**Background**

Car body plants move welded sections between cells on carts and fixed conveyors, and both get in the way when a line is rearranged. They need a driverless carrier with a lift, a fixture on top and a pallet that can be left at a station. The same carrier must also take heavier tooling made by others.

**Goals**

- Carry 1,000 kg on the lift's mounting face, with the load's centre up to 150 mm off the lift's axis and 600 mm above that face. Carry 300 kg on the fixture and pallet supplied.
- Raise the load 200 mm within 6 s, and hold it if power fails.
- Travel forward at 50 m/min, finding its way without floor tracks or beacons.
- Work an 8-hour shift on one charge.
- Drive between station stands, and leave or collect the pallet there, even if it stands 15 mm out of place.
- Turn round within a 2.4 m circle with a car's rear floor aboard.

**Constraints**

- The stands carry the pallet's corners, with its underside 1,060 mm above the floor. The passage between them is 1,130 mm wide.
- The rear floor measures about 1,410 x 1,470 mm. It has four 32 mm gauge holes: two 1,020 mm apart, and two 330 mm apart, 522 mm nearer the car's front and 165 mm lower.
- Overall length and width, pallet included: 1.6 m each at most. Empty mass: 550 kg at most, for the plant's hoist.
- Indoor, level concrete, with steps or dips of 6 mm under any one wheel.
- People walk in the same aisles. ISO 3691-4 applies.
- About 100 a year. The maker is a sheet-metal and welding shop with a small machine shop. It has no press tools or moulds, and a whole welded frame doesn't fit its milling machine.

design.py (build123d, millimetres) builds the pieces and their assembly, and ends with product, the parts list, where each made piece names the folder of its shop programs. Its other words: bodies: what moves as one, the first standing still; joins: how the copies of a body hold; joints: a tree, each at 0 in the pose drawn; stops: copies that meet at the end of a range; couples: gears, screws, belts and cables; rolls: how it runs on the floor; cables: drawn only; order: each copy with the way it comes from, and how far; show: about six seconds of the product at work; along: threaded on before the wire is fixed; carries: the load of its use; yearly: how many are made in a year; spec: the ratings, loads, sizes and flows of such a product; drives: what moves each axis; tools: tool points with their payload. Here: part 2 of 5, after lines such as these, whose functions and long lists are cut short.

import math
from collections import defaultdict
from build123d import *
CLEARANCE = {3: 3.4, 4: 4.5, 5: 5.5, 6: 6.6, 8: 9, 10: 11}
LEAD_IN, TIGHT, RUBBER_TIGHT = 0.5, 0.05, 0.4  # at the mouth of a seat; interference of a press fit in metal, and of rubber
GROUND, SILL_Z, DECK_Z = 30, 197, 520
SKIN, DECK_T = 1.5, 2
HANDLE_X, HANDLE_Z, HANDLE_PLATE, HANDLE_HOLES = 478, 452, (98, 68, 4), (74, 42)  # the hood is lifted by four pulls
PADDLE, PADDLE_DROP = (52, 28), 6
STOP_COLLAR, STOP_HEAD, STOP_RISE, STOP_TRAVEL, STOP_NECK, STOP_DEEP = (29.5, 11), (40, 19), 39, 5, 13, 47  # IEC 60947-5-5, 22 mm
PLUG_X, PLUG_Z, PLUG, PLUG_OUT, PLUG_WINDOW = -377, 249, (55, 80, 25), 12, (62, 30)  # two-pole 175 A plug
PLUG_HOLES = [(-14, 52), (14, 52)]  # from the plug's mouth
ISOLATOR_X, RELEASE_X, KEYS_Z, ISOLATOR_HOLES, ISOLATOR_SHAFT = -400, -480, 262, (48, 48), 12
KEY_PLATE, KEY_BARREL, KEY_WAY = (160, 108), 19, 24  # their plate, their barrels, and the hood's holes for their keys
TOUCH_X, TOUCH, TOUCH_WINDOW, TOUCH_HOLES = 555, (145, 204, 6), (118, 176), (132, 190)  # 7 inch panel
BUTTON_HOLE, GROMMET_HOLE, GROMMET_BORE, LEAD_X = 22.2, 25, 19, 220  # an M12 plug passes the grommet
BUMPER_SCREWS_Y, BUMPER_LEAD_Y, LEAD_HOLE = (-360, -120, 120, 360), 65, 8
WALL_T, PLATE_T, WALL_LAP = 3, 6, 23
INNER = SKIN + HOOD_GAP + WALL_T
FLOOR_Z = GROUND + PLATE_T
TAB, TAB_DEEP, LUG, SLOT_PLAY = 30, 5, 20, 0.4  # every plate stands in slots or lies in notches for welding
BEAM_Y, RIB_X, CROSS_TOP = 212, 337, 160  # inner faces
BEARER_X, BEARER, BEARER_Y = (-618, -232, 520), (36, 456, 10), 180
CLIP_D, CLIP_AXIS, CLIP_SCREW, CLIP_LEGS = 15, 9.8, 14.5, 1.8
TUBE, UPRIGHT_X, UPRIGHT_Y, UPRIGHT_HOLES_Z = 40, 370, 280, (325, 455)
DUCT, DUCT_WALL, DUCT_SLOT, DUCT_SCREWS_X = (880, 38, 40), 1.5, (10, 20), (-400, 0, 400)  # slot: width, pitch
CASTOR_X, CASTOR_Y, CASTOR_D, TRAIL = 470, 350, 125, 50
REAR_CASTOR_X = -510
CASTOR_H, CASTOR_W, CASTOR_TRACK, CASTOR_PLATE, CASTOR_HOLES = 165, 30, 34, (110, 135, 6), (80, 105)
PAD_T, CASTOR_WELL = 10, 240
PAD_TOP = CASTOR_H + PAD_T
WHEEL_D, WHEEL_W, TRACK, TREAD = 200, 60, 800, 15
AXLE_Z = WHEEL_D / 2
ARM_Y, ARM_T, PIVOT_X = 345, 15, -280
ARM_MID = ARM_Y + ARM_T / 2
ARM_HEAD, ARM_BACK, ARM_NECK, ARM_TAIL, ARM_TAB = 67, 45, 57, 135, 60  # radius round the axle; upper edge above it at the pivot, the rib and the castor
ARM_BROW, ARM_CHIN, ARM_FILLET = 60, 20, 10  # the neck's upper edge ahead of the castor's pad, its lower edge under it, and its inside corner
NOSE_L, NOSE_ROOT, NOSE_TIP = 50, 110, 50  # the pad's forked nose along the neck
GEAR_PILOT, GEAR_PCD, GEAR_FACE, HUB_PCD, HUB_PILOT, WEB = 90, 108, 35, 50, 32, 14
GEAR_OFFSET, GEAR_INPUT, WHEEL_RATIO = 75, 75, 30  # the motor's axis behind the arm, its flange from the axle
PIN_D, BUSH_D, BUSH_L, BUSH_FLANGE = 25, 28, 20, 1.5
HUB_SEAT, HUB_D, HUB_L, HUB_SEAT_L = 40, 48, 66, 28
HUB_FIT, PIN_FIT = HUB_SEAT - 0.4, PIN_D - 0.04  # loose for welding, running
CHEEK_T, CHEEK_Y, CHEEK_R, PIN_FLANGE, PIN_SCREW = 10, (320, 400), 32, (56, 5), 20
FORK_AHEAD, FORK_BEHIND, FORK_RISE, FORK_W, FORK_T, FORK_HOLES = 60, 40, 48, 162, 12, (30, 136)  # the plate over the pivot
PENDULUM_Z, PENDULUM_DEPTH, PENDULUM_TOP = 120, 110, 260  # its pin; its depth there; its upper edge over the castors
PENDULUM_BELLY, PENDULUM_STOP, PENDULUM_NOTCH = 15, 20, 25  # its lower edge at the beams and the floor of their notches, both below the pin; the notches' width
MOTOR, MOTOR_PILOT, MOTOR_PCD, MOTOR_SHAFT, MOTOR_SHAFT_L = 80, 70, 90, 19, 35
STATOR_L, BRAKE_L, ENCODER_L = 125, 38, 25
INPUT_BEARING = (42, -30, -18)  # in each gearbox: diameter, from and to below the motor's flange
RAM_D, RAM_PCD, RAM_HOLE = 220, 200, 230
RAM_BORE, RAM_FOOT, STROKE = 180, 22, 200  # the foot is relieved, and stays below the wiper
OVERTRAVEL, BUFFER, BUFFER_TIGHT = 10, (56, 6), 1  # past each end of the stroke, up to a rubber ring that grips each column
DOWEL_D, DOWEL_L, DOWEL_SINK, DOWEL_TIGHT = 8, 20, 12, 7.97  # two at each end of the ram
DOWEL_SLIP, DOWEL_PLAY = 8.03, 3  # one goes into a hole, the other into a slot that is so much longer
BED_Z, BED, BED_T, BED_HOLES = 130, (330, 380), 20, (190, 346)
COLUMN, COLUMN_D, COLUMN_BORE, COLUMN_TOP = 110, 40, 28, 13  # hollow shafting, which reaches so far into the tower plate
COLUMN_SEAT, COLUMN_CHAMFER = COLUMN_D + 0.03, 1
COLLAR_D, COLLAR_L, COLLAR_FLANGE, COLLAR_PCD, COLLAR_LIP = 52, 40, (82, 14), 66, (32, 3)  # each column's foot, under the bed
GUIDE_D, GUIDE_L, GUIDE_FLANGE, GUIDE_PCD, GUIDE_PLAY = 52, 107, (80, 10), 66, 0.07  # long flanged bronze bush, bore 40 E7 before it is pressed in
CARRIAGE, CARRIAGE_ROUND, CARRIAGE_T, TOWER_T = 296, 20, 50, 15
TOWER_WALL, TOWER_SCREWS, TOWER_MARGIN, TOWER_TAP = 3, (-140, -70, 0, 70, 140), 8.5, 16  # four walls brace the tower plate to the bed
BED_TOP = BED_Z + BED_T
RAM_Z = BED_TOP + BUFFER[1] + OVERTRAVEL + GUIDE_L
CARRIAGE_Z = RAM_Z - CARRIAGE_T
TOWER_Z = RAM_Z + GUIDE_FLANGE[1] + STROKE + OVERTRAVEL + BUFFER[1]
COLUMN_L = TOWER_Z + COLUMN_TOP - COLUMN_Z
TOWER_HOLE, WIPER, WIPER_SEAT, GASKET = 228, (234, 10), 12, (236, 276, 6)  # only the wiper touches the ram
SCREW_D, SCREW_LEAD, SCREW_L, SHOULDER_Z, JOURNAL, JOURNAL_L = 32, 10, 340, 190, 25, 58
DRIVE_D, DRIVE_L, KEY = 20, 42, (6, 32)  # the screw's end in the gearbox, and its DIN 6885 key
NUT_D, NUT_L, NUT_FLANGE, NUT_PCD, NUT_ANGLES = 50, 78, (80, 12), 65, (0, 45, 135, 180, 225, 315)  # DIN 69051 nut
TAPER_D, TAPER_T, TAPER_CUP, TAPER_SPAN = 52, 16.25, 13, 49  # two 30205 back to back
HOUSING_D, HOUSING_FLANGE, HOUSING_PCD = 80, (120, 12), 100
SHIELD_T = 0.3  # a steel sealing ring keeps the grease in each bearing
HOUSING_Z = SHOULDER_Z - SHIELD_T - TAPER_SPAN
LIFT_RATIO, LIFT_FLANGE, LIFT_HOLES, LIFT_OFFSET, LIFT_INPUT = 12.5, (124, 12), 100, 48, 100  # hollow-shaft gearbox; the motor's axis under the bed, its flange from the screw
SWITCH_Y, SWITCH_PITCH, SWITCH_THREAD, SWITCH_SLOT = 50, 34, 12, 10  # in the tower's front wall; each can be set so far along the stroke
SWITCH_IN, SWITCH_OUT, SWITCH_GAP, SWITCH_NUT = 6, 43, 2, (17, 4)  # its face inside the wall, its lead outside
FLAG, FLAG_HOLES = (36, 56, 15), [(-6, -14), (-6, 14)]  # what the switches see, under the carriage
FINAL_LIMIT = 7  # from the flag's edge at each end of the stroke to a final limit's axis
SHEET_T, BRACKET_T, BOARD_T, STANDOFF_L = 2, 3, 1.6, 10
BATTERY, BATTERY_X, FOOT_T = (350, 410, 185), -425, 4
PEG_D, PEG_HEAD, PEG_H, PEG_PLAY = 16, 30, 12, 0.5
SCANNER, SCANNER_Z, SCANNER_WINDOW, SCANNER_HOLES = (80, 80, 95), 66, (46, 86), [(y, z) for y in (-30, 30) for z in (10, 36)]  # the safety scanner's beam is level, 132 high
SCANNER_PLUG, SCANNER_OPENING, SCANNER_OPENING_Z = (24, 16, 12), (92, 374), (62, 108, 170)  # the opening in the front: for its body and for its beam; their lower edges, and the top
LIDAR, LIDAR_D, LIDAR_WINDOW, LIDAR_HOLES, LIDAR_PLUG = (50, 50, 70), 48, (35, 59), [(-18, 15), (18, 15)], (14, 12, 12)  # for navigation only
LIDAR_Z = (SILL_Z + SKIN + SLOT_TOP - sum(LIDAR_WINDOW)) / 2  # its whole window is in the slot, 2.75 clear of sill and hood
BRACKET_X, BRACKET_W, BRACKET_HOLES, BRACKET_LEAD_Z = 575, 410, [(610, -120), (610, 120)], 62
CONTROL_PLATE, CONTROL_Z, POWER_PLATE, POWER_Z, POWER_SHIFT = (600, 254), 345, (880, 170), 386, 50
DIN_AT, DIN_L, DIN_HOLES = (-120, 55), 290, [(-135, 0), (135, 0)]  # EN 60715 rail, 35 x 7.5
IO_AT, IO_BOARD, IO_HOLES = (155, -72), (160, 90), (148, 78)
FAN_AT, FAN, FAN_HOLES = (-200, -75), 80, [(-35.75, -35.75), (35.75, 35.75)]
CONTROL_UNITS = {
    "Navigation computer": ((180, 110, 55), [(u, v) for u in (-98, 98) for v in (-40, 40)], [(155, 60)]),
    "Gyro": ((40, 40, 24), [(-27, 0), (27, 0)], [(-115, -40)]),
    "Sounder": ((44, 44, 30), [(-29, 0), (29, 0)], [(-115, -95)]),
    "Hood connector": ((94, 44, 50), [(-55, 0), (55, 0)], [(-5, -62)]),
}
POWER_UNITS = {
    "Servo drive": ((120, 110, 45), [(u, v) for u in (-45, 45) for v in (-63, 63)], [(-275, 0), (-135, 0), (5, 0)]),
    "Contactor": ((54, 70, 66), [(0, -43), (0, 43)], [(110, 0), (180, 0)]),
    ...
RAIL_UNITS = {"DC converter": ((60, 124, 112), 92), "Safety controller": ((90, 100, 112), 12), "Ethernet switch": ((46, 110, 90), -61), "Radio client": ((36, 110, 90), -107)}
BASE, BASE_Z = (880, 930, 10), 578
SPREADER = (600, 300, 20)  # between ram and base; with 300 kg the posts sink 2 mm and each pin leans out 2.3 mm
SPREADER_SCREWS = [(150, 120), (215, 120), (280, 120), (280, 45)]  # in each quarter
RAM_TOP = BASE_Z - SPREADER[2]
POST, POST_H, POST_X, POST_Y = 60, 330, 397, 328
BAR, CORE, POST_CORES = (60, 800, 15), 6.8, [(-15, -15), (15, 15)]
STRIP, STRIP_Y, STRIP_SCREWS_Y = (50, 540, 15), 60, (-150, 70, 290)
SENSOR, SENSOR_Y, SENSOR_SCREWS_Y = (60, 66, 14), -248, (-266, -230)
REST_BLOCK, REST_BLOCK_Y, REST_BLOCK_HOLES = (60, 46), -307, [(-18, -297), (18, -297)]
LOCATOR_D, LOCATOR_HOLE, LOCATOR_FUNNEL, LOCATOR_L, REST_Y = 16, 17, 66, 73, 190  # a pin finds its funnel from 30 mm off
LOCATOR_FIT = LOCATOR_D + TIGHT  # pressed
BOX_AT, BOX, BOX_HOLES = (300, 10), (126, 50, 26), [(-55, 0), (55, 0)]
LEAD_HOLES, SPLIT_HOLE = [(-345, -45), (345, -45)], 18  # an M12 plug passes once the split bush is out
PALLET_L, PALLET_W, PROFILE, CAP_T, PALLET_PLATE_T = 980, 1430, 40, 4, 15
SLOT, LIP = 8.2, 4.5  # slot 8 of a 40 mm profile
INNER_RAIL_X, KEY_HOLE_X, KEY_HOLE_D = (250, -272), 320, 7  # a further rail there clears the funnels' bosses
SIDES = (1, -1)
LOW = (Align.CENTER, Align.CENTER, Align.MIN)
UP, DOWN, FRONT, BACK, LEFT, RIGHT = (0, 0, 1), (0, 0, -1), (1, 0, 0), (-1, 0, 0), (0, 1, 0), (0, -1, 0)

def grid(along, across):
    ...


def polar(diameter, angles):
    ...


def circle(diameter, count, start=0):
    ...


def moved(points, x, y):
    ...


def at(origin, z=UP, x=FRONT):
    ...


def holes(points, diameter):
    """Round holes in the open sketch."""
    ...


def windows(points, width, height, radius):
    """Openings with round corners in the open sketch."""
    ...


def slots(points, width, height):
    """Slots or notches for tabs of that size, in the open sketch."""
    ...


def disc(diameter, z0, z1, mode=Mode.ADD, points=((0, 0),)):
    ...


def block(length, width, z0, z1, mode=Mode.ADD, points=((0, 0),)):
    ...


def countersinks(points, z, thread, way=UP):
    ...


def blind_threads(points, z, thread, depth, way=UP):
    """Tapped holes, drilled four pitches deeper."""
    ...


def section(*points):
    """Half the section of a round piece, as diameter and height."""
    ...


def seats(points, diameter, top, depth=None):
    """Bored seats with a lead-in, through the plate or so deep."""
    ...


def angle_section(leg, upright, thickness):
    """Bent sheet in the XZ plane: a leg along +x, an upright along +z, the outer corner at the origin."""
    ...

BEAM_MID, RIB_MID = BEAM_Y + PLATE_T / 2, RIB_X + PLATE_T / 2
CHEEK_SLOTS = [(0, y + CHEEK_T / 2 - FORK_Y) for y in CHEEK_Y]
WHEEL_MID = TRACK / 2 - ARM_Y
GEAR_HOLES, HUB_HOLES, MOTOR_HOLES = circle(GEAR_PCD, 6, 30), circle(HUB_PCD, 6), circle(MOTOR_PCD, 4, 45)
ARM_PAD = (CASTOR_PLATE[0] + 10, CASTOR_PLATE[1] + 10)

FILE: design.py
def make_swing_arm():  # y up; the same plate on both sides
    seat, heel, toe = PAD_TOP - AXLE_Z, REAR_CASTOR_X - ARM_PAD[0] / 2, REAR_CASTOR_X + ARM_PAD[0] / 2
    corner = (-RIB_X - PLATE_T - ARM_FILLET, ARM_NECK)
    back = [(-15, ARM_HEAD - 2), (PIVOT_X + FORK_AHEAD + 20, ARM_BACK), (PIVOT_X - FORK_BEHIND - 7, ARM_BACK), (6 - RIB_MID, ARM_NECK), corner, (toe + ARM_BROW, ARM_TAIL), (REAR_CASTOR_X, ARM_TAIL), (heel, seat + 15)]
    belly = [(heel, seat), (toe + SLOT_PLAY, seat), (toe + SLOT_PLAY, seat - PAD_T - ARM_CHIN), (PIVOT_X - 50, -ARM_BACK), (-7, 0.5 - ARM_HEAD)]
    with BuildPart() as arm:
        with BuildSketch() as outline:
            Polygon(*back, *belly, align=None)
            fillet(outline.vertices().sort_by_distance(corner)[0], ARM_FILLET)
            Circle(ARM_HEAD)
            with Locations((REAR_CASTOR_X, seat)):  # tab into the pad
                Rectangle(ARM_TAB, 2 * (PAD_T - 1))
            holes(GEAR_HOLES, CLEARANCE[8])
            holes([(PIVOT_X, 0)], HUB_SEAT)
        extrude(amount=ARM_T)
        seats([(0, 0)], GEAR_PILOT, ARM_T)
    return arm.part


def castor_pad(slot_y, *tab):
    with BuildPart() as pad:
        with BuildSketch():
            RectangleRounded(*ARM_PAD, 10)
            slots([(0, slot_y)], *tab)
            holes(grid(*CASTOR_HOLES), 10)
        extrude(amount=PAD_T)
    return pad.part


def make_arm_pad():  # for a rear castor, whose trail twists the arm: the nose is welded all round to both faces of the neck
    toe, y = ARM_PAD[0] / 2, ARM_MID - CASTOR_Y
    with BuildPart() as pad:
        add(castor_pad(y, ARM_TAB, ARM_T))
        with BuildSketch():
            with Locations((toe, y)):
                Polygon((0, -NOSE_ROOT / 2), (NOSE_L, -NOSE_TIP / 2), (NOSE_L, NOSE_TIP / 2), (0, NOSE_ROOT / 2), align=None)
            slots([(toe + NOSE_L / 2, y)], NOSE_L, ARM_T)
        extrude(amount=PAD_T)
    return pad.part


def make_axle_pad():  # for a front castor
    return castor_pad(0, ARM_T, ARM_TAB)


def make_front_axle():  # x across the vehicle, y up from the floor
    toe, heel, belly = CASTOR_Y - ARM_PAD[1] / 2, CASTOR_Y + ARM_PAD[1] / 2, PENDULUM_Z - PENDULUM_BELLY
    back = [(HUB_SEAT, PENDULUM_Z + PENDULUM_DEPTH / 2), (toe + 5, PENDULUM_TOP), (CASTOR_Y, PENDULUM_TOP), (heel, PAD_TOP + 15)]
    under = [(heel, PAD_TOP), (toe - SLOT_PLAY, PAD_TOP), (toe - SLOT_PLAY, CASTOR_H), (BEAM_MID + 12, belly), (BEAM_MID - 12, belly), (HUB_SEAT, PENDULUM_Z - PENDULUM_DEPTH / 2)]
    with BuildPart() as axle:
        with BuildSketch():
            Polygon(*[(-y, z) for y, z in back + under], *(back + under)[::-1], align=None)
            with Locations(*[(s * CASTOR_Y, PAD_TOP) for s in SIDES]):  # tabs into the pads
                Rectangle(ARM_TAB, 2 * (PAD_T - 1))
            holes([(0, PENDULUM_Z)], HUB_SEAT)
        extrude(amount=ARM_T)
    return axle.part


def make_fork_plate():  # its front edge stops the drive wheel from rising further
    with BuildPart() as plate:
        with BuildSketch():
            with Locations(((FORK_AHEAD - FORK_BEHIND) / 2, 0)):
                RectangleRounded(FORK_AHEAD + FORK_BEHIND, FORK_W, 8)
            slots(CHEEK_SLOTS, TAB, CHEEK_T)
            holes(grid(*FORK_HOLES), CLEARANCE[10])
        extrude(amount=FORK_T)
    return plate.part


def make_pivot_cheek():  # its tab goes through the fork plate, and locates the fork in the frame's pad
    with BuildPart() as cheek:
        with BuildSketch():
            Circle(CHEEK_R)
            Rectangle(2 * CHEEK_R, FORK_RISE, align=(Align.CENTER, Align.MIN))
            with Locations((0, FORK_RISE)):
                RectangleRounded(TAB, 2 * (FORK_T + TAB_DEEP), 2)
            holes([(0, 0)], PIN_D)
            holes([(PIN_SCREW, 0)], 6)
        extrude(amount=CHEEK_T)
    return cheek.part


def make_pivot_hub():
    seat, c = HUB_FIT, LEAD_IN
    with BuildPart() as hub:
        revolve(section((BUSH_D + 2 * c, 0), (seat - 2 * c, 0), (seat, c), (seat, HUB_SEAT_L), (HUB_D, HUB_SEAT_L), (HUB_D, HUB_L - c), (HUB_D - 2 * c, HUB_L), (BUSH_D + 2 * c, HUB_L), (BUSH_D, HUB_L - c), (BUSH_D, c)), Axis.Z)
    return hub.part


def make_pivot_bush():
    with BuildPart() as bush:
        revolve(section((PIN_D + 0.04, -BUSH_L), (BUSH_D - 1, -BUSH_L), (BUSH_D + TIGHT, 1.2 - BUSH_L), (BUSH_D + TIGHT, 0), (35, 0), (35, BUSH_FLANGE), (PIN_D + 0.04, BUSH_FLANGE)), Axis.Z)
    return bush.part


PIN_L = CHEEK_Y[1] + CHEEK_T - CHEEK_Y[0] + 2


def make_pivot_pin():
    shank, (flange, thick) = PIN_FIT, PIN_FLANGE
    with BuildPart() as pin:
        revolve(section((0, -PIN_L), (shank - 2, -PIN_L), (shank, 1 - PIN_L), (shank, 0), (flange, 0), (flange, thick - LEAD_IN), (flange - 2 * LEAD_IN, thick), (0, thick)), Axis.Z)
        disc(CLEARANCE[6], 0, thick, Mode.SUBTRACT, [(PIN_SCREW, 0)])
    return pin.part


INPUT_FACE = at((GEAR_INPUT, 0, -GEAR_OFFSET), FRONT, UP)


def input_neck(face, reach):
    """A gearbox's neck up to the motor's flange, which is so far from the output's axis."""
    diameter, low, high = INPUT_BEARING
    with Locations(face):
        block(MOTOR, MOTOR, 43 - reach, 0)
        disc(MOTOR_PILOT + 0.05, -3.5, 0, Mode.SUBTRACT)
        disc(32, -reach, 0, Mode.SUBTRACT)
        disc(diameter + 0.1, low - 0.05, high + 0.05, Mode.SUBTRACT)
        disc(6, -16, 0, Mode.SUBTRACT, MOTOR_HOLES)


def crown_wheel(offset):
    """The section of a gearbox's bevel wheel, under an input that lies so far below z = 0."""
    crown = -offset - 15
    return [(0, crown - 8), (60, crown - 8), (60, crown), (36, crown + 6), (20, crown + 6)]


def make_wheel_gearbox():
    with BuildPart() as case:
        disc(GEAR_PILOT - 0.04, 0, ARM_T + 1)
        chamfer(case.edges().sort_by(Axis.Z)[-1], 1)
        disc(GEAR_PCD + 16, -14, 0)
        disc(92, -35, -14)
        block(86, 86, -GEAR_OFFSET - MOTOR / 2, -35)
        input_neck(INPUT_FACE, GEAR_INPUT)
        disc(66.2, -GEAR_OFFSET - 28, ARM_T + 1, Mode.SUBTRACT)
        disc(8, -14, 0, Mode.SUBTRACT, GEAR_HOLES)
    return case.part


def make_wheel_gearbox_output():
    with BuildPart() as output:
        revolve(section(*crown_wheel(GEAR_OFFSET), (20, -40), (66, -40), (66, GEAR_FACE), (HUB_PILOT - 0.04, GEAR_FACE), (HUB_PILOT - 0.04, GEAR_FACE + 4), (HUB_PILOT - 2, GEAR_FACE + 5), (0, GEAR_FACE + 5)), Axis.Z)
        disc(8, GEAR_FACE - 20, GEAR_FACE, Mode.SUBTRACT, HUB_HOLES)
    return output.part


def bevel_pinion(reach):
    """A gearbox's input with its bearing, and the keyed bore that takes the motor's shaft, below the flange face at z = 0."""
    with BuildPart() as pinion:
        revolve(section((0, 18 - reach), (17, 18 - reach), (29, 30 - reach), (29, -4), (0, -4)), Axis.Z)
        disc(*INPUT_BEARING)
        disc(MOTOR_SHAFT, -MOTOR_SHAFT_L - 1, 0, Mode.SUBTRACT)
        block(6, KEY[0], -MOTOR_SHAFT_L - 1, 0, Mode.SUBTRACT, [(MOTOR_SHAFT / 2 - 0.2, 0)])
    return pinion.part


def make_wheel_gearbox_input():
    return bevel_pinion(GEAR_INPUT)


def make_wheel_core():
    rim, near, far = WHEEL_D - 2 * TREAD, WHEEL_MID - WHEEL_W / 2, WHEEL_MID + WHEEL_W / 2
    with BuildPart() as core:
        revolve(section((HUB_PILOT, GEAR_FACE), (rim - 20, GEAR_FACE), (rim - 14, near), (rim, near), (rim, far), (rim - 14, far), (rim - 20, GEAR_FACE + WEB), (HUB_PILOT, GEAR_FACE + WEB)), Axis.Z)
        disc(CLEARANCE[8], near, far, Mode.SUBTRACT, HUB_HOLES)
        disc(26, near, far, Mode.SUBTRACT, circle(GEAR_PCD, 6, 30))
    return core.part


def make_wheel_tread():
    with BuildPart() as tread:
        disc(WHEEL_D, WHEEL_MID - WHEEL_W / 2, WHEEL_MID + WHEEL_W / 2)
        fillet(tread.edges().filter_by(GeomType.CIRCLE), 4)
        disc(WHEEL_D - 2 * TREAD, 0, 2 * WHEEL_MID, Mode.SUBTRACT)
    return tread.part


# The servo motor: flange face at z = 0, shaft toward +z, plugs toward +x
POWER_PLUG, ENCODER_PLUG = (MOTOR / 2 + 18, 0, 18 - STATOR_L), (46, 0, -STATOR_L - BRAKE_L - ENCODER_L / 2)


def make_motor_stator():
    with BuildPart() as stator:
        with BuildSketch():
            RectangleRounded(MOTOR, MOTOR, 4)
            holes(MOTOR_HOLES, CLEARANCE[6])
        extrude(amount=-STATOR_L)
        block(18, 18, -STATOR_L, -10, Mode.SUBTRACT, circle(MOTOR_PCD + 6, 4, 45))
        disc(MOTOR_PILOT, 0, 3)
        block(18, 22, POWER_PLUG[2] - 12, POWER_PLUG[2] + 12, points=[(POWER_PLUG[0] - 9, 0)])
        disc(50, 10 - STATOR_L, -12, Mode.SUBTRACT)
        disc(20.1, -STATOR_L, 3, Mode.SUBTRACT)
    return stator.part


def make_motor_rotor():
    tail = 8 - STATOR_L - BRAKE_L - ENCODER_L
    with BuildPart() as rotor:
        revolve(section((0, tail), (14, tail), (14, 1 - STATOR_L), (20, 1 - STATOR_L), (20, 10.2 - STATOR_L), (48, 10.2 - STATOR_L), (48, -12.2), (20, -12.2), (20, 3), (MOTOR_SHAFT, 3), (MOTOR_SHAFT, MOTOR_SHAFT_L - 1), (MOTOR_SHAFT - 2, MOTOR_SHAFT_L), (0, MOTOR_SHAFT_L)), Axis.Z)
        block(5, KEY[0], 8, MOTOR_SHAFT_L - 7, points=[(MOTOR_SHAFT / 2, 0)])
    return rotor.part


def make_motor_brake():
    with BuildPart() as brake:
        disc(76, -STATOR_L - BRAKE_L, -STATOR_L)
        disc(76, -STATOR_L - 12, -STATOR_L - 5, Mode.SUBTRACT)
        disc(62, -STATOR_L - 12, -STATOR_L - 5)  # friction disc
        disc(14.4, -STATOR_L - BRAKE_L, -STATOR_L, Mode.SUBTRACT)
    return brake.part


def make_motor_encoder():
    top = -STATOR_L - BRAKE_L
    with BuildPart() as encoder:
        disc(60, top - ENCODER_L, top)
        fillet(encoder.edges().sort_by(Axis.Z)[0], 3)
        block(20, 16, ENCODER_PLUG[2] - 8, ENCODER_PLUG[2] + 8, points=[(ENCODER_PLUG[0] - 10, 0)])
        disc(14.4, top - ENCODER_L + 6, top, Mode.SUBTRACT)
    return encoder.part


# ---------------------------------------------------------------- lift

COLUMNS = grid(2 * COLUMN, 2 * COLUMN)
RAM_HOLES, HOUSING_HOLES, DOWEL_HOLES = circle(RAM_PCD, 6, 30), circle(HOUSING_PCD, 6), circle(RAM_PCD, 2)
NUT_HOLES, GUIDE_HOLES, LIFT_GEAR_HOLES = polar(NUT_PCD, NUT_ANGLES), circle(GUIDE_PCD, 4, 45), grid(LIFT_HOLES, LIFT_HOLES)
COLLAR_HOLES = circle(COLLAR_PCD, 4, 45)
FLAG_X = BED[0] / 2 - SWITCH_IN - SWITCH_GAP - FLAG[0] / 2


def round_columns(points):
    return [point for x, y in COLUMNS for point in moved(points, x, y)]


def tower_floor(thickness):
    """Bed or tower plate, x across the vehicle: bored for the columns, its milled edges tapped for the walls."""
    with BuildPart() as plate:
        block(*BED[::-1], 0, thickness)
        disc(10, 0, thickness, Mode.SUBTRACT, grid(*BED_HOLES[::-1]))
        seats(COLUMNS, COLUMN_SEAT, thickness)
        for x, y, _ in (FRONT, BACK, LEFT, RIGHT):
            with Locations(at((x * BED[1] / 2, y * BED[0] / 2, thickness / 2), (x, y, 0), (-y, x, 0))):
                blind_threads([(u, 0) for u in TOWER_SCREWS], 0, 8, TOWER_TAP)
    return plate.part


def make_lift_bed():  # one bore centres both the bearing housing and the gearbox
    with BuildPart() as bed:
        add(tower_floor(BED_T))
        disc(8, 0, BED_T, Mode.SUBTRACT, [(y, x) for x, y in HOUSING_HOLES] + LIFT_GEAR_HOLES + round_columns(COLLAR_HOLES))
        seats([(0, 0)], HOUSING_D, BED_T)
    return bed.part


def housing_profile():
    """Outside upward, inside downward."""
    (flange, thick), c = HOUSING_FLANGE, LEAD_IN
    seat, top, pilot, cup = BED_TOP - HOUSING_Z, TAPER_SPAN - 1, HOUSING_D - 0.04, TAPER_D - TIGHT
    outside = [(pilot - 2 * c, 0), (pilot, c), (pilot, seat), (flange, seat), (flange, seat + thick), (HOUSING_D, seat + thick), (HOUSING_D, top - c), (HOUSING_D - 2 * c, top)]
    inside = [(cup + 2 * c, top), (cup, top - c), (cup, TAPER_SPAN - TAPER_T), (44, TAPER_SPAN - TAPER_T), (44, TAPER_T), (cup, TAPER_T), (cup, c), (cup + 2 * c, 0)]
    return outside, inside


def make_bearing_housing():
    outside, inside = housing_profile()
    with BuildPart() as housing:
        revolve(section(*outside, *inside), Axis.Z)
        disc(CLEARANCE[8], 0, TAPER_SPAN, Mode.SUBTRACT, HOUSING_HOLES)
    return housing.part


def make_taper_cup():
    with BuildPart() as cup:
        revolve(section((41, 0), (TAPER_D - 2, 0), (TAPER_D, 1), (TAPER_D, TAPER_CUP), (47.4, TAPER_CUP)), Axis.Z)
    return cup.part


def make_taper_cone():
    with BuildPart() as cone:  # inner ring, with rollers and cage as one ring
        revolve(section((JOURNAL, 1.25), (33, 1.25), (33, 2.5), (42.15, 2.5), (47.3, TAPER_CUP), (38, TAPER_CUP + 1), (38, TAPER_T), (JOURNAL, TAPER_T)), Axis.Z)
    return cone.part


def make_grease_ring():
    """Clamped against the cone's back face at z = 0; its rim runs on the cup's face."""
    low = TAPER_CUP - TAPER_T
    with BuildPart() as ring:
        revolve(section((JOURNAL, 0), (44, 0), (49.4, low), (50, low), (44.3, SHIELD_T), (JOURNAL, SHIELD_T)), Axis.Z)
    return ring.part


KEY_X, KEY_Z = DRIVE_D / 2 - 3.5, -JOURNAL_L - DRIVE_L / 2


def make_ball_screw():
    end = -JOURNAL_L - DRIVE_L
    with BuildPart() as screw:
        revolve(section((0, end), (DRIVE_D - 2, end), (DRIVE_D, end + 1), (DRIVE_D, -JOURNAL_L), (JOURNAL, -JOURNAL_L), (JOURNAL, 0), (SCREW_D, 0), (SCREW_D, SCREW_L - 1.5), (SCREW_D - 3, SCREW_L), (0, SCREW_L)), Axis.Z)
        with Locations((KEY_X, 0, KEY_Z)):
            add(make_parallel_key(), mode=Mode.SUBTRACT)
    return screw.part


def make_ball_nut():
    flange, thick = NUT_FLANGE
    with BuildPart() as nut:
        with BuildSketch():
            Circle(flange / 2)
            Rectangle(flange, 62, mode=Mode.INTERSECT)
            holes(NUT_HOLES, CLEARANCE[8])
        extrude(amount=-thick)
        disc(NUT_D - 0.03, 0, NUT_L)
        chamfer(nut.edges().sort_by(Axis.Z)[-1], 0.8)
        disc(SCREW_D + 0.4, -thick, NUT_L, Mode.SUBTRACT)
    return nut.part


def make_lock_nut():
    with BuildPart() as nut:
        with BuildSketch():
            Circle(19)
            holes([(0, 0)], JOURNAL)
            with PolarLocations(19, 4):
                Rectangle(4, 5, mode=Mode.SUBTRACT)
        extrude(amount=7)
    return nut.part


def make_parallel_key():
    with BuildPart() as key:
        with BuildSketch(Plane.YZ):
            SlotOverall(KEY[1], KEY[0], rotation=90)
        extrude(amount=KEY[0])
    return key.part


LIFT_FACE = at((LIFT_INPUT, 0, -LIFT_OFFSET), FRONT, LEFT)
HOLLOW_D, HOLLOW_END = 34, SHOULDER_Z - JOURNAL_L - DRIVE_L - BED_Z - 2


def make_lift_gearbox():
    flange, thick = LIFT_FLANGE
    with BuildPart() as case:
        disc(HOUSING_D - 0.04, 0, 3)
        chamfer(case.edges().sort_by(Axis.Z)[-1], LEAD_IN)
        with BuildSketch():
            RectangleRounded(flange, flange, 10)
            holes(LIFT_GEAR_HOLES, CLEARANCE[8])
        extrude(amount=-thick)
        block(86, 86, -LIFT_OFFSET - MOTOR / 2, -thick)
        input_neck(LIFT_FACE, LIFT_INPUT)
        disc(66.2, -LIFT_OFFSET - 23.1, -28, Mode.SUBTRACT)
        disc(HOLLOW_D + 0.2, -28, 0, Mode.SUBTRACT)
        disc(60, 0, 3, Mode.SUBTRACT)  # room for the lock nut
    return case.part


def make_lift_gearbox_output():
    with BuildPart() as output:
        revolve(section(*crown_wheel(LIFT_OFFSET), (20, HOLLOW_END - 3), (HOLLOW_D, HOLLOW_END - 3), (HOLLOW_D, 0), (DRIVE_D + 0.02, 0), (DRIVE_D + 0.02, HOLLOW_END), (0, HOLLOW_END)), Axis.Z)
        block(5.6, KEY[0], HOLLOW_END, 0, Mode.SUBTRACT, [(DRIVE_D / 2, 0)])
    return output.part


def make_lift_gearbox_input():
    return bevel_pinion(LIFT_INPUT)


def make_guide_column():
    with BuildPart() as column:
        disc(COLUMN_D, 0, COLUMN_L)
        chamfer(column.edges().filter_by(GeomType.CIRCLE), COLUMN_CHAMFER)
        disc(COLUMN_BORE, 0, COLUMN_L, Mode.SUBTRACT)
    return column.part


def collar_profile():
    """From the flange's face at z = 0 down the outside, and down the bore to the lip that the column is pressed onto."""
    (flange, thick), (lip, deep), c = COLLAR_FLANGE, COLLAR_LIP, LEAD_IN
    bore, end = COLUMN_D - TIGHT, -COLLAR_L - deep
    outside = [(flange - 2 * c, 0), (flange, -c), (flange, -thick), (COLLAR_D, -thick), (COLLAR_D, end + c), (COLLAR_D - 2 * c, end)]
    inside = [(bore + 2 * c, 0), (bore, -c), (bore, -COLLAR_L), (lip, -COLLAR_L), (lip, end)]
    return outside, inside


def make_column_collar():
    outside, inside = collar_profile()
    with BuildPart() as collar:
        revolve(section(*outside, *inside[::-1]), Axis.Z)
        disc(CLEARANCE[8], -COLLAR_FLANGE[1], 0, Mode.SUBTRACT, COLLAR_HOLES)
    return collar.part


def make_guide_bush():
    flange, thick = GUIDE_FLANGE
    with BuildPart() as bush:
        disc(GUIDE_D + TIGHT, -GUIDE_L, 0)
        chamfer(bush.edges().sort_by(Axis.Z)[0], 1)
        disc(flange, 0, thick)
        disc(COLUMN_D + GUIDE_PLAY, -GUIDE_L, thick, Mode.SUBTRACT)
        disc(CLEARANCE[6], 0, thick, Mode.SUBTRACT, GUIDE_HOLES)
        disc(11, thick - 6.1, thick, Mode.SUBTRACT, GUIDE_HOLES)
    return bush.part


def make_lift_buffer():
    with BuildPart() as buffer:
        disc(BUFFER[0], 0, BUFFER[1])
        disc(COLUMN_D - BUFFER_TIGHT, 0, BUFFER[1], Mode.SUBTRACT)
    return buffer.part


DOWEL_OUT = DOWEL_L - DOWEL_SINK


def make_carriage():
    with BuildPart() as carriage:
        with BuildSketch():
            RectangleRounded(CARRIAGE, CARRIAGE, CARRIAGE_ROUND)
            holes(RAM_HOLES, CLEARANCE[8])
            holes(DOWEL_HOLES[:1], DOWEL_SLIP)
        extrude(amount=CARRIAGE_T)
        blind_threads(NUT_HOLES, 0, 8, 16, DOWN)
        blind_threads(moved(FLAG_HOLES, FLAG_X, SWITCH_Y), 0, 6, 14, DOWN)
        blind_threads(round_columns(GUIDE_HOLES), CARRIAGE_T, 6, 15)
        seats([(0, 0)], NUT_D, CARRIAGE_T)
        seats(COLUMNS, GUIDE_D, CARRIAGE_T)
        with BuildSketch(Plane.XY.offset(CARRIAGE_T)):
            with Locations(DOWEL_HOLES[1]):
                SlotCenterToCenter(DOWEL_PLAY, DOWEL_SLIP)
        extrude(amount=-DOWEL_OUT - 1, mode=Mode.SUBTRACT)
    return carriage.part


RAM_L = RAM_TOP - RAM_Z


def make_ram():
    with BuildPart() as ram:
        revolve(section((RAM_BORE, 0), (RAM_D - 3, 0), (RAM_D - 1, 1), (RAM_D - 1, RAM_FOOT), (RAM_D, RAM_FOOT), (RAM_D, RAM_L - 1), (RAM_D - 2, RAM_L), (RAM_BORE, RAM_L)), Axis.Z)
        blind_threads(RAM_HOLES, RAM_L, 8, 22)
        blind_threads(RAM_HOLES, 0, 8, 22, DOWN)
        with Locations(*[at((x, y, z), way) for x, y in DOWEL_HOLES for z, way in ((0, UP), (RAM_L, DOWN))]):
            Cylinder(DOWEL_TIGHT / 2, DOWEL_SINK + 2, align=LOW, mode=Mode.SUBTRACT)
            with Locations((0, 0, DOWEL_SINK + 2)):  # the drill's point
                Cone(DOWEL_TIGHT / 2, 0, 0.3 * DOWEL_D, align=LOW, mode=Mode.SUBTRACT)
    return ram.part


def make_tower_plate():  # its seats face the carriage; its four M10 holes take eye bolts, to hoist the lift by
    with BuildPart() as plate:
        add(tower_floor(TOWER_T))
        disc(TOWER_HOLE, 0, TOWER_T, Mode.SUBTRACT)
        seats([(0, 0)], WIPER[0], TOWER_T, WIPER_SEAT)
    return plate.part


def make_wiper():
    outside, width, lip = WIPER[0] + RUBBER_TIGHT, WIPER[1], RAM_D - 2 * RUBBER_TIGHT
    with BuildPart() as wiper:
        revolve(section((RAM_D + 2, 0), (outside, 0), (outside, width), (RAM_D + 5, width), (lip, width + 3), (lip, width + 1)), Axis.Z)
    return wiper.part


def make_ram_gasket():  # stuck under the deck, and squeezed by a third on the tower plate
    inside, outside, thick = GASKET
    with BuildPart() as gasket:
        disc(outside, 0, thick)
        disc(inside, 0, thick, Mode.SUBTRACT)
    return gasket.part

# Two switches see the flag from 8 mm before the ends of the stroke. The final limits' faces are 1 mm clear of it at those ends;
# they trip 4 to 6 mm further on, and the buffers follow at 10.
FLAG_Z = CARRIAGE_Z - FLAG[2]
STROKE_SWITCHES = [(SWITCH_Y + SWITCH_PITCH / 2, FLAG_Z + FLAG[2] / 2 + lift) for lift in (0, STROKE)]
FINAL_SWITCHES = [(SWITCH_Y - SWITCH_PITCH / 2, z) for z in (FLAG_Z - FINAL_LIMIT, CARRIAGE_Z + STROKE + FINAL_LIMIT)]
TOWER_ROWS = (BED_Z + BED_T / 2, TOWER_Z + TOWER_T / 2)
TOWER_HOLES = [(u, z) for z in TOWER_ROWS for u in TOWER_SCREWS]


def tower_wall(width, window_at, window):
    """Screwed to the edges of bed and tower plate, with a hand hole to the ball nut and the bushes."""
    low, high = TOWER_ROWS
    with BuildSketch() as wall:
        with Locations((0, (low + high) / 2)):
            RectangleRounded(width, high - low + 2 * TOWER_MARGIN, 5)
        holes(TOWER_HOLES, CLEARANCE[8])
        holes([(window_at, (low + high) / 2)], window)
    return wall.sketch


def make_tower_side():
    with BuildPart() as wall:
        extrude(tower_wall(BED[0], 0, 200), amount=TOWER_WALL)
    return wall.part


def make_tower_end():  # the front one holds the four switches in its slots
    with BuildPart() as wall:
        with BuildSketch():
            add(tower_wall(BED[1], -75, 140))
            with Locations(*STROKE_SWITCHES, *FINAL_SWITCHES):
                SlotCenterToCenter(SWITCH_SLOT, SWITCH_THREAD + SLOT_PLAY, rotation=90, mode=Mode.SUBTRACT)
        extrude(amount=TOWER_WALL)
    return wall.part


def make_switch_flag():
    with BuildPart() as flag:
        with BuildSketch():
            RectangleRounded(*FLAG[:2], 3)
            holes(FLAG_HOLES, CLEARANCE[6])
        extrude(amount=FLAG[2])
    return flag.part


def make_switch_nut():
    flats, thick = SWITCH_NUT
    with BuildPart() as nut:
        with BuildSketch():
            RegularPolygon(flats / 2, 6, major_radius=False)
            holes([(0, 0)], SWITCH_THREAD)
        extrude(amount=thick)
    return nut.part


def make_lift_switch():  # its own nut and a second one behind the wall set its gap and its height
    with BuildPart() as switch:
        disc(SWITCH_THREAD, -TOWER_WALL - SWITCH_IN, SWITCH_OUT - 10)
        disc(9, SWITCH_OUT - 10, SWITCH_OUT)
        add(make_switch_nut())
    return switch.part


# ---------------------------------------------------------------- electrics


def unit_holes(units):
    return [point for _, screws, places in units.values() for u, v in places for point in moved(screws, u, v)]


def make_control_plate():
    with BuildPart() as plate:
        with BuildSketch():
            RectangleRounded(*CONTROL_PLATE, 5)
            holes([(s * UPRIGHT_Y, z - CONTROL_Z) for s in SIDES for z in UPRIGHT_HOLES_Z], CLEARANCE[6])
            holes(unit_holes(CONTROL_UNITS) + moved(DIN_HOLES, *DIN_AT) + moved(FAN_HOLES, *FAN_AT), 4)
            holes(moved(grid(*IO_HOLES), *IO_AT), 3)
            holes([FAN_AT], FAN - 4)
        extrude(amount=PLATE_T)
    return plate.part


def make_power_plate():
    with BuildPart() as plate:
        with BuildSketch():
            with Locations((POWER_SHIFT, 0)):
                RectangleRounded(*POWER_PLATE, 5)
            holes([(s * UPRIGHT_X, z - POWER_Z) for s in SIDES for z in UPRIGHT_HOLES_Z], CLEARANCE[6])
            holes(unit_holes(POWER_UNITS), 4)
        extrude(amount=PLATE_T)
    return plate.part


def make_io_board():
    with BuildPart() as board:
        with BuildSketch():
            Rectangle(*IO_BOARD)
            holes(grid(*IO_HOLES), 3.2)
        extrude(amount=BOARD_T)
    return board.part


SCANNER_PLUG_Z, LIDAR_PLUG_Z = SCANNER_WINDOW[0] / 2, LIDAR_HOLES[0][1]


def make_scanner_bracket():  # carries scanner and lidar, and shuts off the axle from the opening in the front
    with BuildPart() as bracket:
        extrude(angle_section(BRACKET_HOLES[0][0] + 15 - BRACKET_X, SILL_Z - 2 - FLOOR_Z, BRACKET_T), amount=BRACKET_W / 2, both=True)
        disc(CLEARANCE[6], 0, BRACKET_T, Mode.SUBTRACT, moved(BRACKET_HOLES, -BRACKET_X, 0))
        with BuildSketch(Plane.YZ):
            for z, screw_holes, thread, plug, plug_z in ((SCANNER_Z, SCANNER_HOLES, 5, SCANNER_PLUG, SCANNER_PLUG_Z), (LIDAR_Z, LIDAR_HOLES, 4, LIDAR_PLUG, LIDAR_PLUG_Z)):
                with Locations(*moved(screw_holes, 0, z - FLOOR_Z)):
                    Circle(CLEARANCE[thread] / 2)
                with Locations((0, z + plug_z - FLOOR_Z)):
                    RectangleRounded(plug[0] + 4, plug[1] + 4, 2)
            with Locations((BUMPER_LEAD_Y, BRACKET_LEAD_Z - FLOOR_Z)):
                Circle(LEAD_HOLE / 2)
        extrude(amount=BRACKET_T, mode=Mode.SUBTRACT)
    return bracket.part


def back_fittings(depth, screw_holes, thread, plug, plug_z):
    """Threads and the system plug on the back of the open part."""
    with Locations(*[at((-depth / 2, y, z), BACK, UP) for y, z in screw_holes]):
        Hole(thread / 2, 10)
    with Locations(at((-depth / 2, 0, plug_z), BACK, LEFT)):
        Box(*plug, align=LOW)


def make_scanner():
    (depth, width, height), (low, high) = SCANNER, SCANNER_WINDOW
    with BuildPart() as scanner:
        with BuildSketch() as plan:
            Rectangle(depth, width)
            fillet(plan.vertices().group_by(Axis.X)[-1], 30)
        extrude(amount=low)
        revolve(section((0, low), (62, low), (74, high), (78, high), (78, height - 3), (72, height), (0, height)), Axis.Z)
        back_fittings(depth, SCANNER_HOLES, 5, SCANNER_PLUG, SCANNER_PLUG_Z)
    return scanner.part


def make_lidar():
    (depth, width, height), (low, high) = LIDAR, LIDAR_WINDOW
    with BuildPart() as lidar:
        with BuildSketch():
            RectangleRounded(depth, width, 3)
        extrude(amount=2 * LIDAR_PLUG_Z)
        revolve(section((0, 0), (LIDAR_D, 0), (LIDAR_D, low), (44, high), (44, height - 3), (38, height), (0, height)), Axis.Z)
        back_fittings(depth, LIDAR_HOLES, 4, LIDAR_PLUG, LIDAR_PLUG_Z)
    return lidar.part


BATTERY_HEELS, BATTERY_TOES = ([(x - BATTERY_X, s * BEARER_Y) for s in SIDES] for x in BEARER_X[:2])
# Three angled plugs on the rear face, just behind the door: side, height of the middle, height; and where each lead leaves its plug
BATTERY_PLUGS, PLUG_DEPTH, PLUG_EDGE = [(1, 80, 44), (1, 140, 22), (-1, 80, 44)], 28, 160
BATTERY_POSTS = {"plus": (1, 90), "minus": (1, 70), "signal": (1, 140), "charge plus": (-1, 90), "charge minus": (-1, 70)}


def make_battery():
    length, width, height = BATTERY
    with BuildPart() as battery:
        with BuildSketch():
            RectangleRounded(length, width, 6)
        extrude(amount=height)
        with BuildSketch():
            with Locations(*moved(BATTERY_HEELS, 5, 0), *moved(BATTERY_TOES, -5, 0)):
                RectangleRounded(40, 40, 5)
            with Locations(*[(x - 5, math.copysign(width / 2, y)) for x, y in BATTERY_TOES]):  # lugs under the tray's lips
                RectangleRounded(40, 40, 5)
            holes(BATTERY_HEELS, CLEARANCE[8])
            with Locations(*moved(BATTERY_TOES, 10, 0)):  # forked for the pegs
                SlotCenterToCenter(22, PEG_D + 2 * PEG_PLAY, mode=Mode.SUBTRACT)
        extrude(amount=FOOT_T)
        for side, z, high in BATTERY_PLUGS:
            block(PLUG_DEPTH, 60, z - high / 2, z + high / 2, points=[(-(length + PLUG_DEPTH) / 2, side * (PLUG_EDGE - 30))])
        with Locations(at((-length / 2, 0, height / 2), BACK, LEFT)):  # handle to draw it out by
            Box(140, 14, 40, align=LOW)
            Box(116, 14, 28, align=LOW, mode=Mode.SUBTRACT)
        block(120, 50, height - 60, height - 25, Mode.SUBTRACT, [(0, s * width / 2) for s in SIDES])  # grips to carry it by
    return battery.part


def plate_unit(units, name, sockets=(), fins=0):
    """A bought unit on its mounting flange, with sockets on its face."""
    (width, height, depth), screws, _ = units[name]
    with BuildPart() as unit:
        with BuildSketch():
            RectangleRounded(max(width, 2 * max(u for u, _ in screws) + 14), max(height, 2 * max(v for _, v in screws) + 14), 3)
            holes(screws, CLEARANCE[4])
        extrude(amount=4)
        with BuildSketch():
            RectangleRounded(width, height, 3)
        extrude(amount=depth)
        if fins:
            block(4, height / 2, depth - 8, depth, Mode.SUBTRACT, [((k - (fins - 1) / 2) * 9, height / 4) for k in range(fins)])
        block(16, 14, depth, depth + SOCKET_H, points=sockets)
    return unit.part


SOCKET_H = 10
DRIVE_SOCKETS = {"supply in": (44, -15), "supply out": (-44, -15), "bus in": (22, -15), "bus out": (-22, -15), "speed": (0, -15), "motor": (12, -42), "encoder": (-12, -42), "stop in": (-44, -42), "stop out": (44, -42)}
COMPUTER_SOCKETS = {"supply": (-70, -35), "network": (-40, -35), "gyro": (-10, -35), "board": (25, -35), "bus": (65, -35)}
CHOPPER_SOCKETS = {"plus": (-28, -20), "minus": (-28, -42), "heat": (10, -42)}
POLES = {"upper": (0, 22), "lower": (0, -22), "coil": (-18, 0)}


def make_servo_drive():
    return plate_unit(POWER_UNITS, "Servo drive", list(DRIVE_SOCKETS.values()), 11)


def make_contactor():
    return plate_unit(POWER_UNITS, "Contactor", list(POLES.values()))


def make_main_fuse():
    return plate_unit(POWER_UNITS, "Main fuse", [POLES["upper"], POLES["lower"]])


def make_branch_fuse():
    return plate_unit(POWER_UNITS, "Control fuse", [POLES["upper"], POLES["lower"]])


def make_precharge_resistor():
    return plate_unit(POWER_UNITS, "Precharge resistor", [POLES["upper"], POLES["lower"]])


def make_brake_chopper():
    return plate_unit(POWER_UNITS, "Brake chopper", list(CHOPPER_SOCKETS.values()), 9)


def make_hood_connector():
    return plate_unit(CONTROL_UNITS, "Hood connector", [(u, 0) for u in range(-36, 37, 12)])


def make_navigation_computer():
    return plate_unit(CONTROL_UNITS, "Navigation computer", list(COMPUTER_SOCKETS.values()), 17)


def make_gyro():
    return plate_unit(CONTROL_UNITS, "Gyro", [(0, 0)])


def make_sounder():
    return plate_unit(CONTROL_UNITS, "Sounder", [(0, -12)])


def make_mounting_rail():
    with BuildPart() as rail:
        with BuildSketch(Plane.YZ):
            Polygon((-13.5, 0), (13.5, 0), (13.5, 6.5), (17.5, 6.5), (17.5, 7.5), (12.5, 7.5), (12.5, 1), (-12.5, 1), (-12.5, 7.5), (-17.5, 7.5), (-17.5, 6.5), (-13.5, 6.5), align=None)
        extrude(amount=DIN_L / 2, both=True)
        disc(CLEARANCE[4], 0, 1, Mode.SUBTRACT, DIN_HOLES)
    return rail.part


def rail_unit(name):
    """A bought unit with a clip for the 35 mm rail, and a row of terminals along the top and bottom of its face."""
    (width, height, depth), _ = RAIL_UNITS[name]
    with BuildPart() as unit:
        block(width, height, 3, depth)
        block(width, 35, 6.5, 7.5, Mode.SUBTRACT)
        block(width, 31, 3, 6.5, Mode.SUBTRACT)
        block(width - 6, 14, depth, depth + SOCKET_H, points=[(0, s * TERMINAL_ROW) for s in SIDES])
    return unit.part


TERMINAL_ROW = 36


def make_dc_converter():
    return rail_unit("DC converter")


def make_safety_controller():
    return rail_unit("Safety controller")


def make_ethernet_switch():
    return rail_unit("Ethernet switch")


def make_radio_client():
    return rail_unit("Radio client")


def make_wiring_duct():
    (length, width, depth), (slot, pitch) = DUCT, DUCT_SLOT
    with BuildPart() as duct:
        block(length, width, 0, depth - DUCT_WALL)
        block(length, width - 2 * DUCT_WALL, DUCT_WALL, depth, Mode.SUBTRACT)
        block(slot, width, 3, depth, Mode.SUBTRACT, [(x, 0) for x in range(pitch - length // 2, length // 2, pitch)])
        disc(CLEARANCE[4], 0, DUCT_WALL, Mode.SUBTRACT, [(x, 0) for x in DUCT_SCREWS_X])
    return duct.part


def make_duct_cover():
    length, width, depth = DUCT
    with BuildPart() as cover:
        block(length, width, depth - DUCT_WALL, depth)
        block(length, 1, depth - 4, depth - DUCT_WALL, points=[(0, s * (width / 2 - DUCT_WALL - 0.5)) for s in SIDES])
    return cover.part


def make_fan():
    with BuildPart() as fan:
        with BuildSketch():
            RectangleRounded(FAN, FAN, 4)
            holes(FAN_HOLES, CLEARANCE[4])
            holes([(0, 0)], FAN - 4)
        extrude(amount=25)
        with BuildSketch(Plane.XY.offset(22)):  # finger guard
            for diameter in (64, 48):
                Circle(diameter / 2)
                holes([(0, 0)], diameter - 4)
            Rectangle(FAN - 2, 3)
            Rectangle(3, FAN - 2)
        extrude(amount=3)
        disc(32, 2, 25)
        with PolarLocations(25, 7):
            with Locations(Location((0, 0, 11), (35, 0, 0))):
                Box(22, 18, 1.2)
    return fan.part


def make_antenna():
    with BuildPart() as antenna:
        disc(50, 0, 9)
        fillet(antenna.edges().sort_by(Axis.Z)[-1], 4)
        disc(10, -12, 0)
    return antenna.part


def make_touch_panel():
    with BuildPart() as panel:
        with BuildSketch():
            RectangleRounded(*TOUCH[:2], 3)
        extrude(amount=TOUCH[2])
        block(86, 154, TOUCH[2] - 0.5, TOUCH[2], Mode.SUBTRACT)  # screen
        with BuildSketch():
            RectangleRounded(TOUCH_WINDOW[0] - 1, TOUCH_WINDOW[1] - 1, 3)
        extrude(amount=-30)
        disc(3, 0, 5, Mode.SUBTRACT, grid(*TOUCH_HOLES))
    return panel.part


def make_push_button():
    with BuildPart() as button:
        revolve(section((0, -30), (20, -30), (20, -16), (22, -16), (22, 0), (25, 0), (25, 1.4), (23.4, 2.2), (19.4, 2.2), (19.4, 1.7), (17, 1.7), (17, 2.5), (0, 2.5)), Axis.Z)
        block(0.5, 2.8, -37, -30, points=[(5.5, 0), (0, -5.5), (0, 5.5)])
    return button.part


def make_button_nut():
    with BuildPart() as nut:
        with BuildSketch(Plane.XY.offset(-DECK_T)):
            RegularPolygon(12.5, 6, major_radius=False)
            holes([(0, 0)], 22)
        extrude(amount=-3)
    return nut.part


def make_blanking_plug():
    hole = BUTTON_HOLE
    with BuildPart() as plug:
        revolve(section((0, 0), (17, 0), (17, -DECK_T - 3), (hole, -DECK_T - 3), (hole + 2, -DECK_T), (hole, -DECK_T), (hole, 0), (26.5, 0), (26.5, 1.2), (22, 2), (0, 2)), Axis.Z)
    return plug.part


def make_stop_body():
    collar, high = STOP_COLLAR
    with BuildPart() as body:
        disc(collar, 0, high)
        fillet(body.edges().sort_by(Axis.Z)[-1], 1.2)
        disc(22, -STOP_NECK, 0)
        disc(18.3, high - 1 - STOP_TRAVEL - 5, high, Mode.SUBTRACT)
    return body.part


def make_stop_head():
    head, high = STOP_HEAD
    with BuildPart() as mushroom:
        disc(head, STOP_RISE - high, STOP_RISE)
        fillet(mushroom.edges().sort_by(Axis.Z)[-1], high / 2)
        disc(18, STOP_COLLAR[1] - 6, STOP_RISE - high)
    return mushroom.part


def make_stop_ring():
    with BuildPart() as ring:
        with BuildSketch(Plane.XY.offset(-SKIN)):
            Circle(14.5)
            holes(circle(29, 12), 3)
            holes([(0, 0)], 22)
        extrude(amount=-6)
    return ring.part


def make_stop_contacts():
    with BuildPart() as contacts:
        block(STOP_COLLAR[0], STOP_COLLAR[0], -STOP_NECK - 6, -STOP_NECK)
        block(9.7, 38, -STOP_DEEP, -STOP_NECK - 6, points=[(-5, 0), (5, 0)])
    return contacts.part


def make_handle_cup():
    with BuildPart() as cup:
        with BuildSketch():
            RectangleRounded(HANDLE_HOLES[0] + 14, HANDLE_HOLES[1] + 14, 3)
            holes(grid(*HANDLE_HOLES), 4)
        extrude(amount=-10)
        block(PADDLE[0] + 4, PADDLE[1] + 8, -32, -10, points=[(0, -PADDLE_DROP)])
    return cup.part


def make_handle_paddle():  # swings up to be gripped; drawn fixed
    face, half = SKIN + HANDLE_PLATE[2], PADDLE[1] / 2 - 1
    with BuildPart() as paddle:
        with BuildSketch(Plane.YZ) as view:
            with Locations((-PADDLE_DROP, 0)):
                Polygon((-half, 0), (half, 0), (half, face), (3 - half, face + 8), (-half, face + 7), align=None)
        extrude(amount=PADDLE[0] / 2 - 1.5, both=True)
    return paddle.part


def make_charging_plug():
    width, length, height = PLUG
    with BuildPart() as plug:
        with BuildSketch(Plane.XZ):
            with Locations((0, height / 2)):
                RectangleRounded(width, height, 2)
        extrude(amount=-length)
        with BuildSketch(Plane.XZ):  # the two poles' mouths and the key between them
            with Locations((-14, 10), (14, 10)):
                RectangleRounded(21, 13, 2)
            with Locations((0, height)):
                Rectangle(4, 16)
        extrude(amount=-20, mode=Mode.SUBTRACT)
        disc(CLEARANCE[6], 0, height, Mode.SUBTRACT, PLUG_HOLES)
    return plug.part


KEY_INSET = INNER + BRACKET_T  # from the hood's outside to the faces of isolator and brake release


def keyed_unit(depth):
    with BuildPart() as unit:
        with BuildSketch():
            RectangleRounded(62, 62, 5)
        extrude(amount=-depth)
        disc(4, -10, 0, Mode.SUBTRACT, grid(*ISOLATOR_HOLES))
        disc(KEY_BARREL, 0, BRACKET_T + 2)
    return unit.part


def make_isolator():
    with BuildPart() as switch:
        add(keyed_unit(45))
        disc(14, -55, -45, points=[(0, -16), (0, 16)])
        disc(ISOLATOR_SHAFT, -8, BRACKET_T + 2, Mode.SUBTRACT)
    return switch.part


def make_isolator_knob():  # pulls out, to lock the vehicle off and to free the hood
    with BuildPart() as knob:
        disc(ISOLATOR_SHAFT + TIGHT, -8, KEY_INSET + 2)
        disc(40, KEY_INSET + 2, KEY_INSET + 9)
        block(10, 40, KEY_INSET + 9, KEY_INSET + 20)
    return knob.part


def make_brake_release():
    with BuildPart() as unit:
        add(keyed_unit(70))
        block(2, 8, 0, BRACKET_T + 2, Mode.SUBTRACT)  # keyway
    return unit.part


def make_grommet():
    hole, bore = GROMMET_HOLE, GROMMET_BORE
    with BuildPart() as grommet:
        revolve(section((bore, -DECK_T - 2), (hole, -DECK_T - 2), (hole + 2.5, -DECK_T), (hole, -DECK_T), (hole, 0), (hole + 6, 0), (hole + 6, 2), (bore, 2)), Axis.Z)
    return grommet.part


def make_split_bush():
    with BuildPart() as bush:
        disc(SPLIT_HOLE + RUBBER_TIGHT, -BASE[2], 0)
        disc(SPLIT_HOLE + 3, 0, 1.5)
        disc(5.5, -BASE[2], 1.5, Mode.SUBTRACT)
        block(SPLIT_HOLE, 0.3, -BASE[2], 1.5, Mode.SUBTRACT, [(SPLIT_HOLE / 2, 0)])
    return bush.part


def make_lead_bush():
    with BuildPart() as bush:
        disc(LEAD_HOLE + RUBBER_TIGHT, -10, 0)
        disc(LEAD_HOLE + 3, 0, 1.5)
        disc(5.5, -10, 1.5, Mode.SUBTRACT)
    return bush.part


def make_cable_clip():
    with BuildPart() as clip:
        with BuildSketch(Plane.XZ):
            Rectangle(CLIP_SCREW + 6, CLIP_LEGS, align=Align.MIN)
            with Locations((0, CLIP_AXIS)):
                Circle(CLIP_AXIS)
            holes([(0, CLIP_AXIS)], CLIP_D)
        extrude(amount=6, both=True)
        disc(5.3, 0, CLIP_LEGS, Mode.SUBTRACT, [(CLIP_SCREW, 0)])
    return clip.part


TIE_DROP = 16


def make_tie_mount():
    with BuildPart() as mount:
        block(28, 28, 0, 3)
        with BuildSketch(Plane.XZ):  # the tie round the lead
            with Locations((0, TIE_DROP / 2 + 2)):
                RectangleRounded(8, TIE_DROP + 3, 3)
            holes([(0, TIE_DROP)], 4.2)
        extrude(amount=2.4, both=True)
    return mount.part


def make_board_standoff():
    with BuildPart() as standoff:
        with BuildSketch():
            RegularPolygon(2.75, 6, major_radius=False)
        extrude(amount=STANDOFF_L)
        disc(3, -6, 0)
        disc(3, 2, STANDOFF_L, Mode.SUBTRACT)
    return standoff.part


# ---------------------------------------------------------------- fixture

BAR_HOLES = [point for s in SIDES for point in moved(POST_CORES, 0, s * POST_Y)]
SPREADER_HOLES = [point for x, y in SPREADER_SCREWS for point in grid(2 * x, 2 * y)]


def make_spreader():  # z down from the base
    length, width, thick = SPREADER
    with BuildPart() as spreader:
        with BuildSketch():
            Rectangle(length, width)
            holes(RAM_HOLES, CLEARANCE[8])
            holes(DOWEL_HOLES[:1], DOWEL_SLIP)
        extrude(amount=thick)
        countersinks(SPREADER_HOLES, thick, 8)
        with BuildSketch(Plane.XY.offset(thick)):
            with Locations(DOWEL_HOLES[1]):
                SlotCenterToCenter(DOWEL_PLAY, DOWEL_SLIP)
        extrude(amount=-DOWEL_OUT - 1, mode=Mode.SUBTRACT)
    return spreader.part


def make_fixture_base():
    with BuildPart() as base:
        with BuildSketch():
            RectangleRounded(*BASE[:2], 2)
            holes(RAM_HOLES, CLEARANCE[8])
            holes(SPREADER_HOLES, 8)
            holes(LEAD_HOLES, SPLIT_HOLE)
            holes(moved(BOX_HOLES, *BOX_AT), 5)
        extrude(amount=BASE[2])
        countersinks([point for s in SIDES for point in moved(BAR_HOLES, s * POST_X, 0)], 0, 8, DOWN)
    return base.part


def make_foot_bar():
    with BuildPart() as bar:
        block(*BAR[:2], 0, BAR[2])
        disc(CLEARANCE[8], 0, BAR[2], Mode.SUBTRACT, BAR_HOLES)
    return bar.part


def make_head_bar():
    with BuildPart() as bar:
        block(*BAR[:2], 0, BAR[2])
        countersinks(BAR_HOLES, BAR[2], 8)
        disc(6, 0, BAR[2], Mode.SUBTRACT, [(0, y) for y in STRIP_SCREWS_Y + SENSOR_SCREWS_Y] + REST_BLOCK_HOLES)
        disc(LOCATOR_D, 0, BAR[2], Mode.SUBTRACT, [(0, REST_Y)])
    return bar.part


def t_slots(size, offsets, lip, wide, shoulder, floor, deep):
    """T-slots in all four faces of the open sketch."""
    half = [(1, -SLOT / 2), (1, SLOT / 2), (-lip, SLOT / 2), (-lip, wide / 2), (-shoulder, wide / 2), (-deep, floor / 2)]
    with PolarLocations(size / 2, 4):
        with Locations(*[(0, offset) for offset in offsets]):
            Polygon(*half, *[(u, -v) for u, v in half[:1:-1]], align=None, mode=Mode.SUBTRACT)


def post_section():
    with BuildSketch() as profile:
        RectangleRounded(POST, POST, 2)
        t_slots(POST, (-POST / 4, POST / 4), 2.2, 16.5, 4.6, 8, 9)
        holes(grid(POST / 2, POST / 2), CORE)
        with PolarLocations(0, 2, 0, 180):
            RectangleRounded(40, 16, 2, mode=Mode.SUBTRACT)
    return profile.sketch


def rail_section():
    with BuildSketch() as profile:
        RectangleRounded(PROFILE, PROFILE, 2)
        t_slots(PROFILE, (0,), LIP, 20, 8, 11.6, 12.2)
        holes([(0, 0)], CORE)
        windows(grid(30, 30), 6.4, 6.4, 1)
    return profile.sketch


def make_post():
    with BuildPart() as post:
        extrude(post_section(), amount=POST_H)
        disc(8, 0, 26, Mode.SUBTRACT, POST_CORES)
        disc(8, POST_H - 26, POST_H, Mode.SUBTRACT, POST_CORES)
    return post.part


def make_rest_strip():
    with BuildPart() as strip:
        block(*STRIP[:2], 0, STRIP[2], points=[(0, STRIP_Y)])
        countersinks([(0, y) for y in STRIP_SCREWS_Y], STRIP[2], 6)
        disc(LOCATOR_D + 0.5, 0, STRIP[2], Mode.SUBTRACT, [(0, REST_Y)])
    return strip.part


def make_rest_block():  # bears the pallet outside the sensor
    with BuildPart() as rest:
        block(*REST_BLOCK, 0, STRIP[2], points=[(0, REST_BLOCK_Y)])
        countersinks(REST_BLOCK_HOLES, STRIP[2], 6)
    return rest.part


LOCATOR_PROFILE = [(LOCATOR_FIT - 2 * LEAD_IN, 0), (LOCATOR_FIT, LEAD_IN), (LOCATOR_FIT, BAR[2]), (LOCATOR_D - 0.2, BAR[2] + 1), (LOCATOR_D - 0.2, LOCATOR_L - 12), (6, LOCATOR_L)]


def make_locating_pin():
    with BuildPart() as pin:
        revolve(section((0, 0), *LOCATOR_PROFILE, (0, LOCATOR_L)), Axis.Z)
    return pin.part


def make_pallet_sensor():
    with BuildPart() as sensor:
        block(*SENSOR[:2], 0, SENSOR[2], points=[(0, SENSOR_Y)])
        fillet(sensor.edges().filter_by(Axis.Y).group_by(Axis.Z)[-1], 5)
        countersinks([(0, y) for y in SENSOR_SCREWS_Y], SENSOR[2], 6)
    return sensor.part


BOX_PORTS = [(u, v) for u in (-32, 0, 32) for v in (-12, 12)]


def make_junction_box():
    with BuildPart() as box:
        with BuildSketch():
            RectangleRounded(*BOX[:2], 10)
            holes(BOX_HOLES, CLEARANCE[5])
        extrude(amount=BOX[2])
        disc(10, 6, BOX[2], Mode.SUBTRACT, BOX_HOLES)
        disc(15, BOX[2], BOX[2] + 12, points=BOX_PORTS)
    return box.part


# ---------------------------------------------------------------- pallet


def profile_rail(length):
    with BuildPart() as rail:
        extrude(rail_section(), amount=length / 2, both=True)
    return rail.part


def make_end_rail():
    return profile_rail(PALLET_W - 2 * CAP_T)


def make_inner_rail():
    return profile_rail(PALLET_W - 2 * PROFILE)


def make_side_rail():
    with BuildPart() as rail:
        add(profile_rail(PALLET_L - 2 * PROFILE))
        with Locations(*[at((PROFILE / 2, 0, s * KEY_HOLE_X), FRONT, UP) for s in SIDES]):  # key holes for a further inner rail
            Hole(KEY_HOLE_D / 2)
    return rail.part
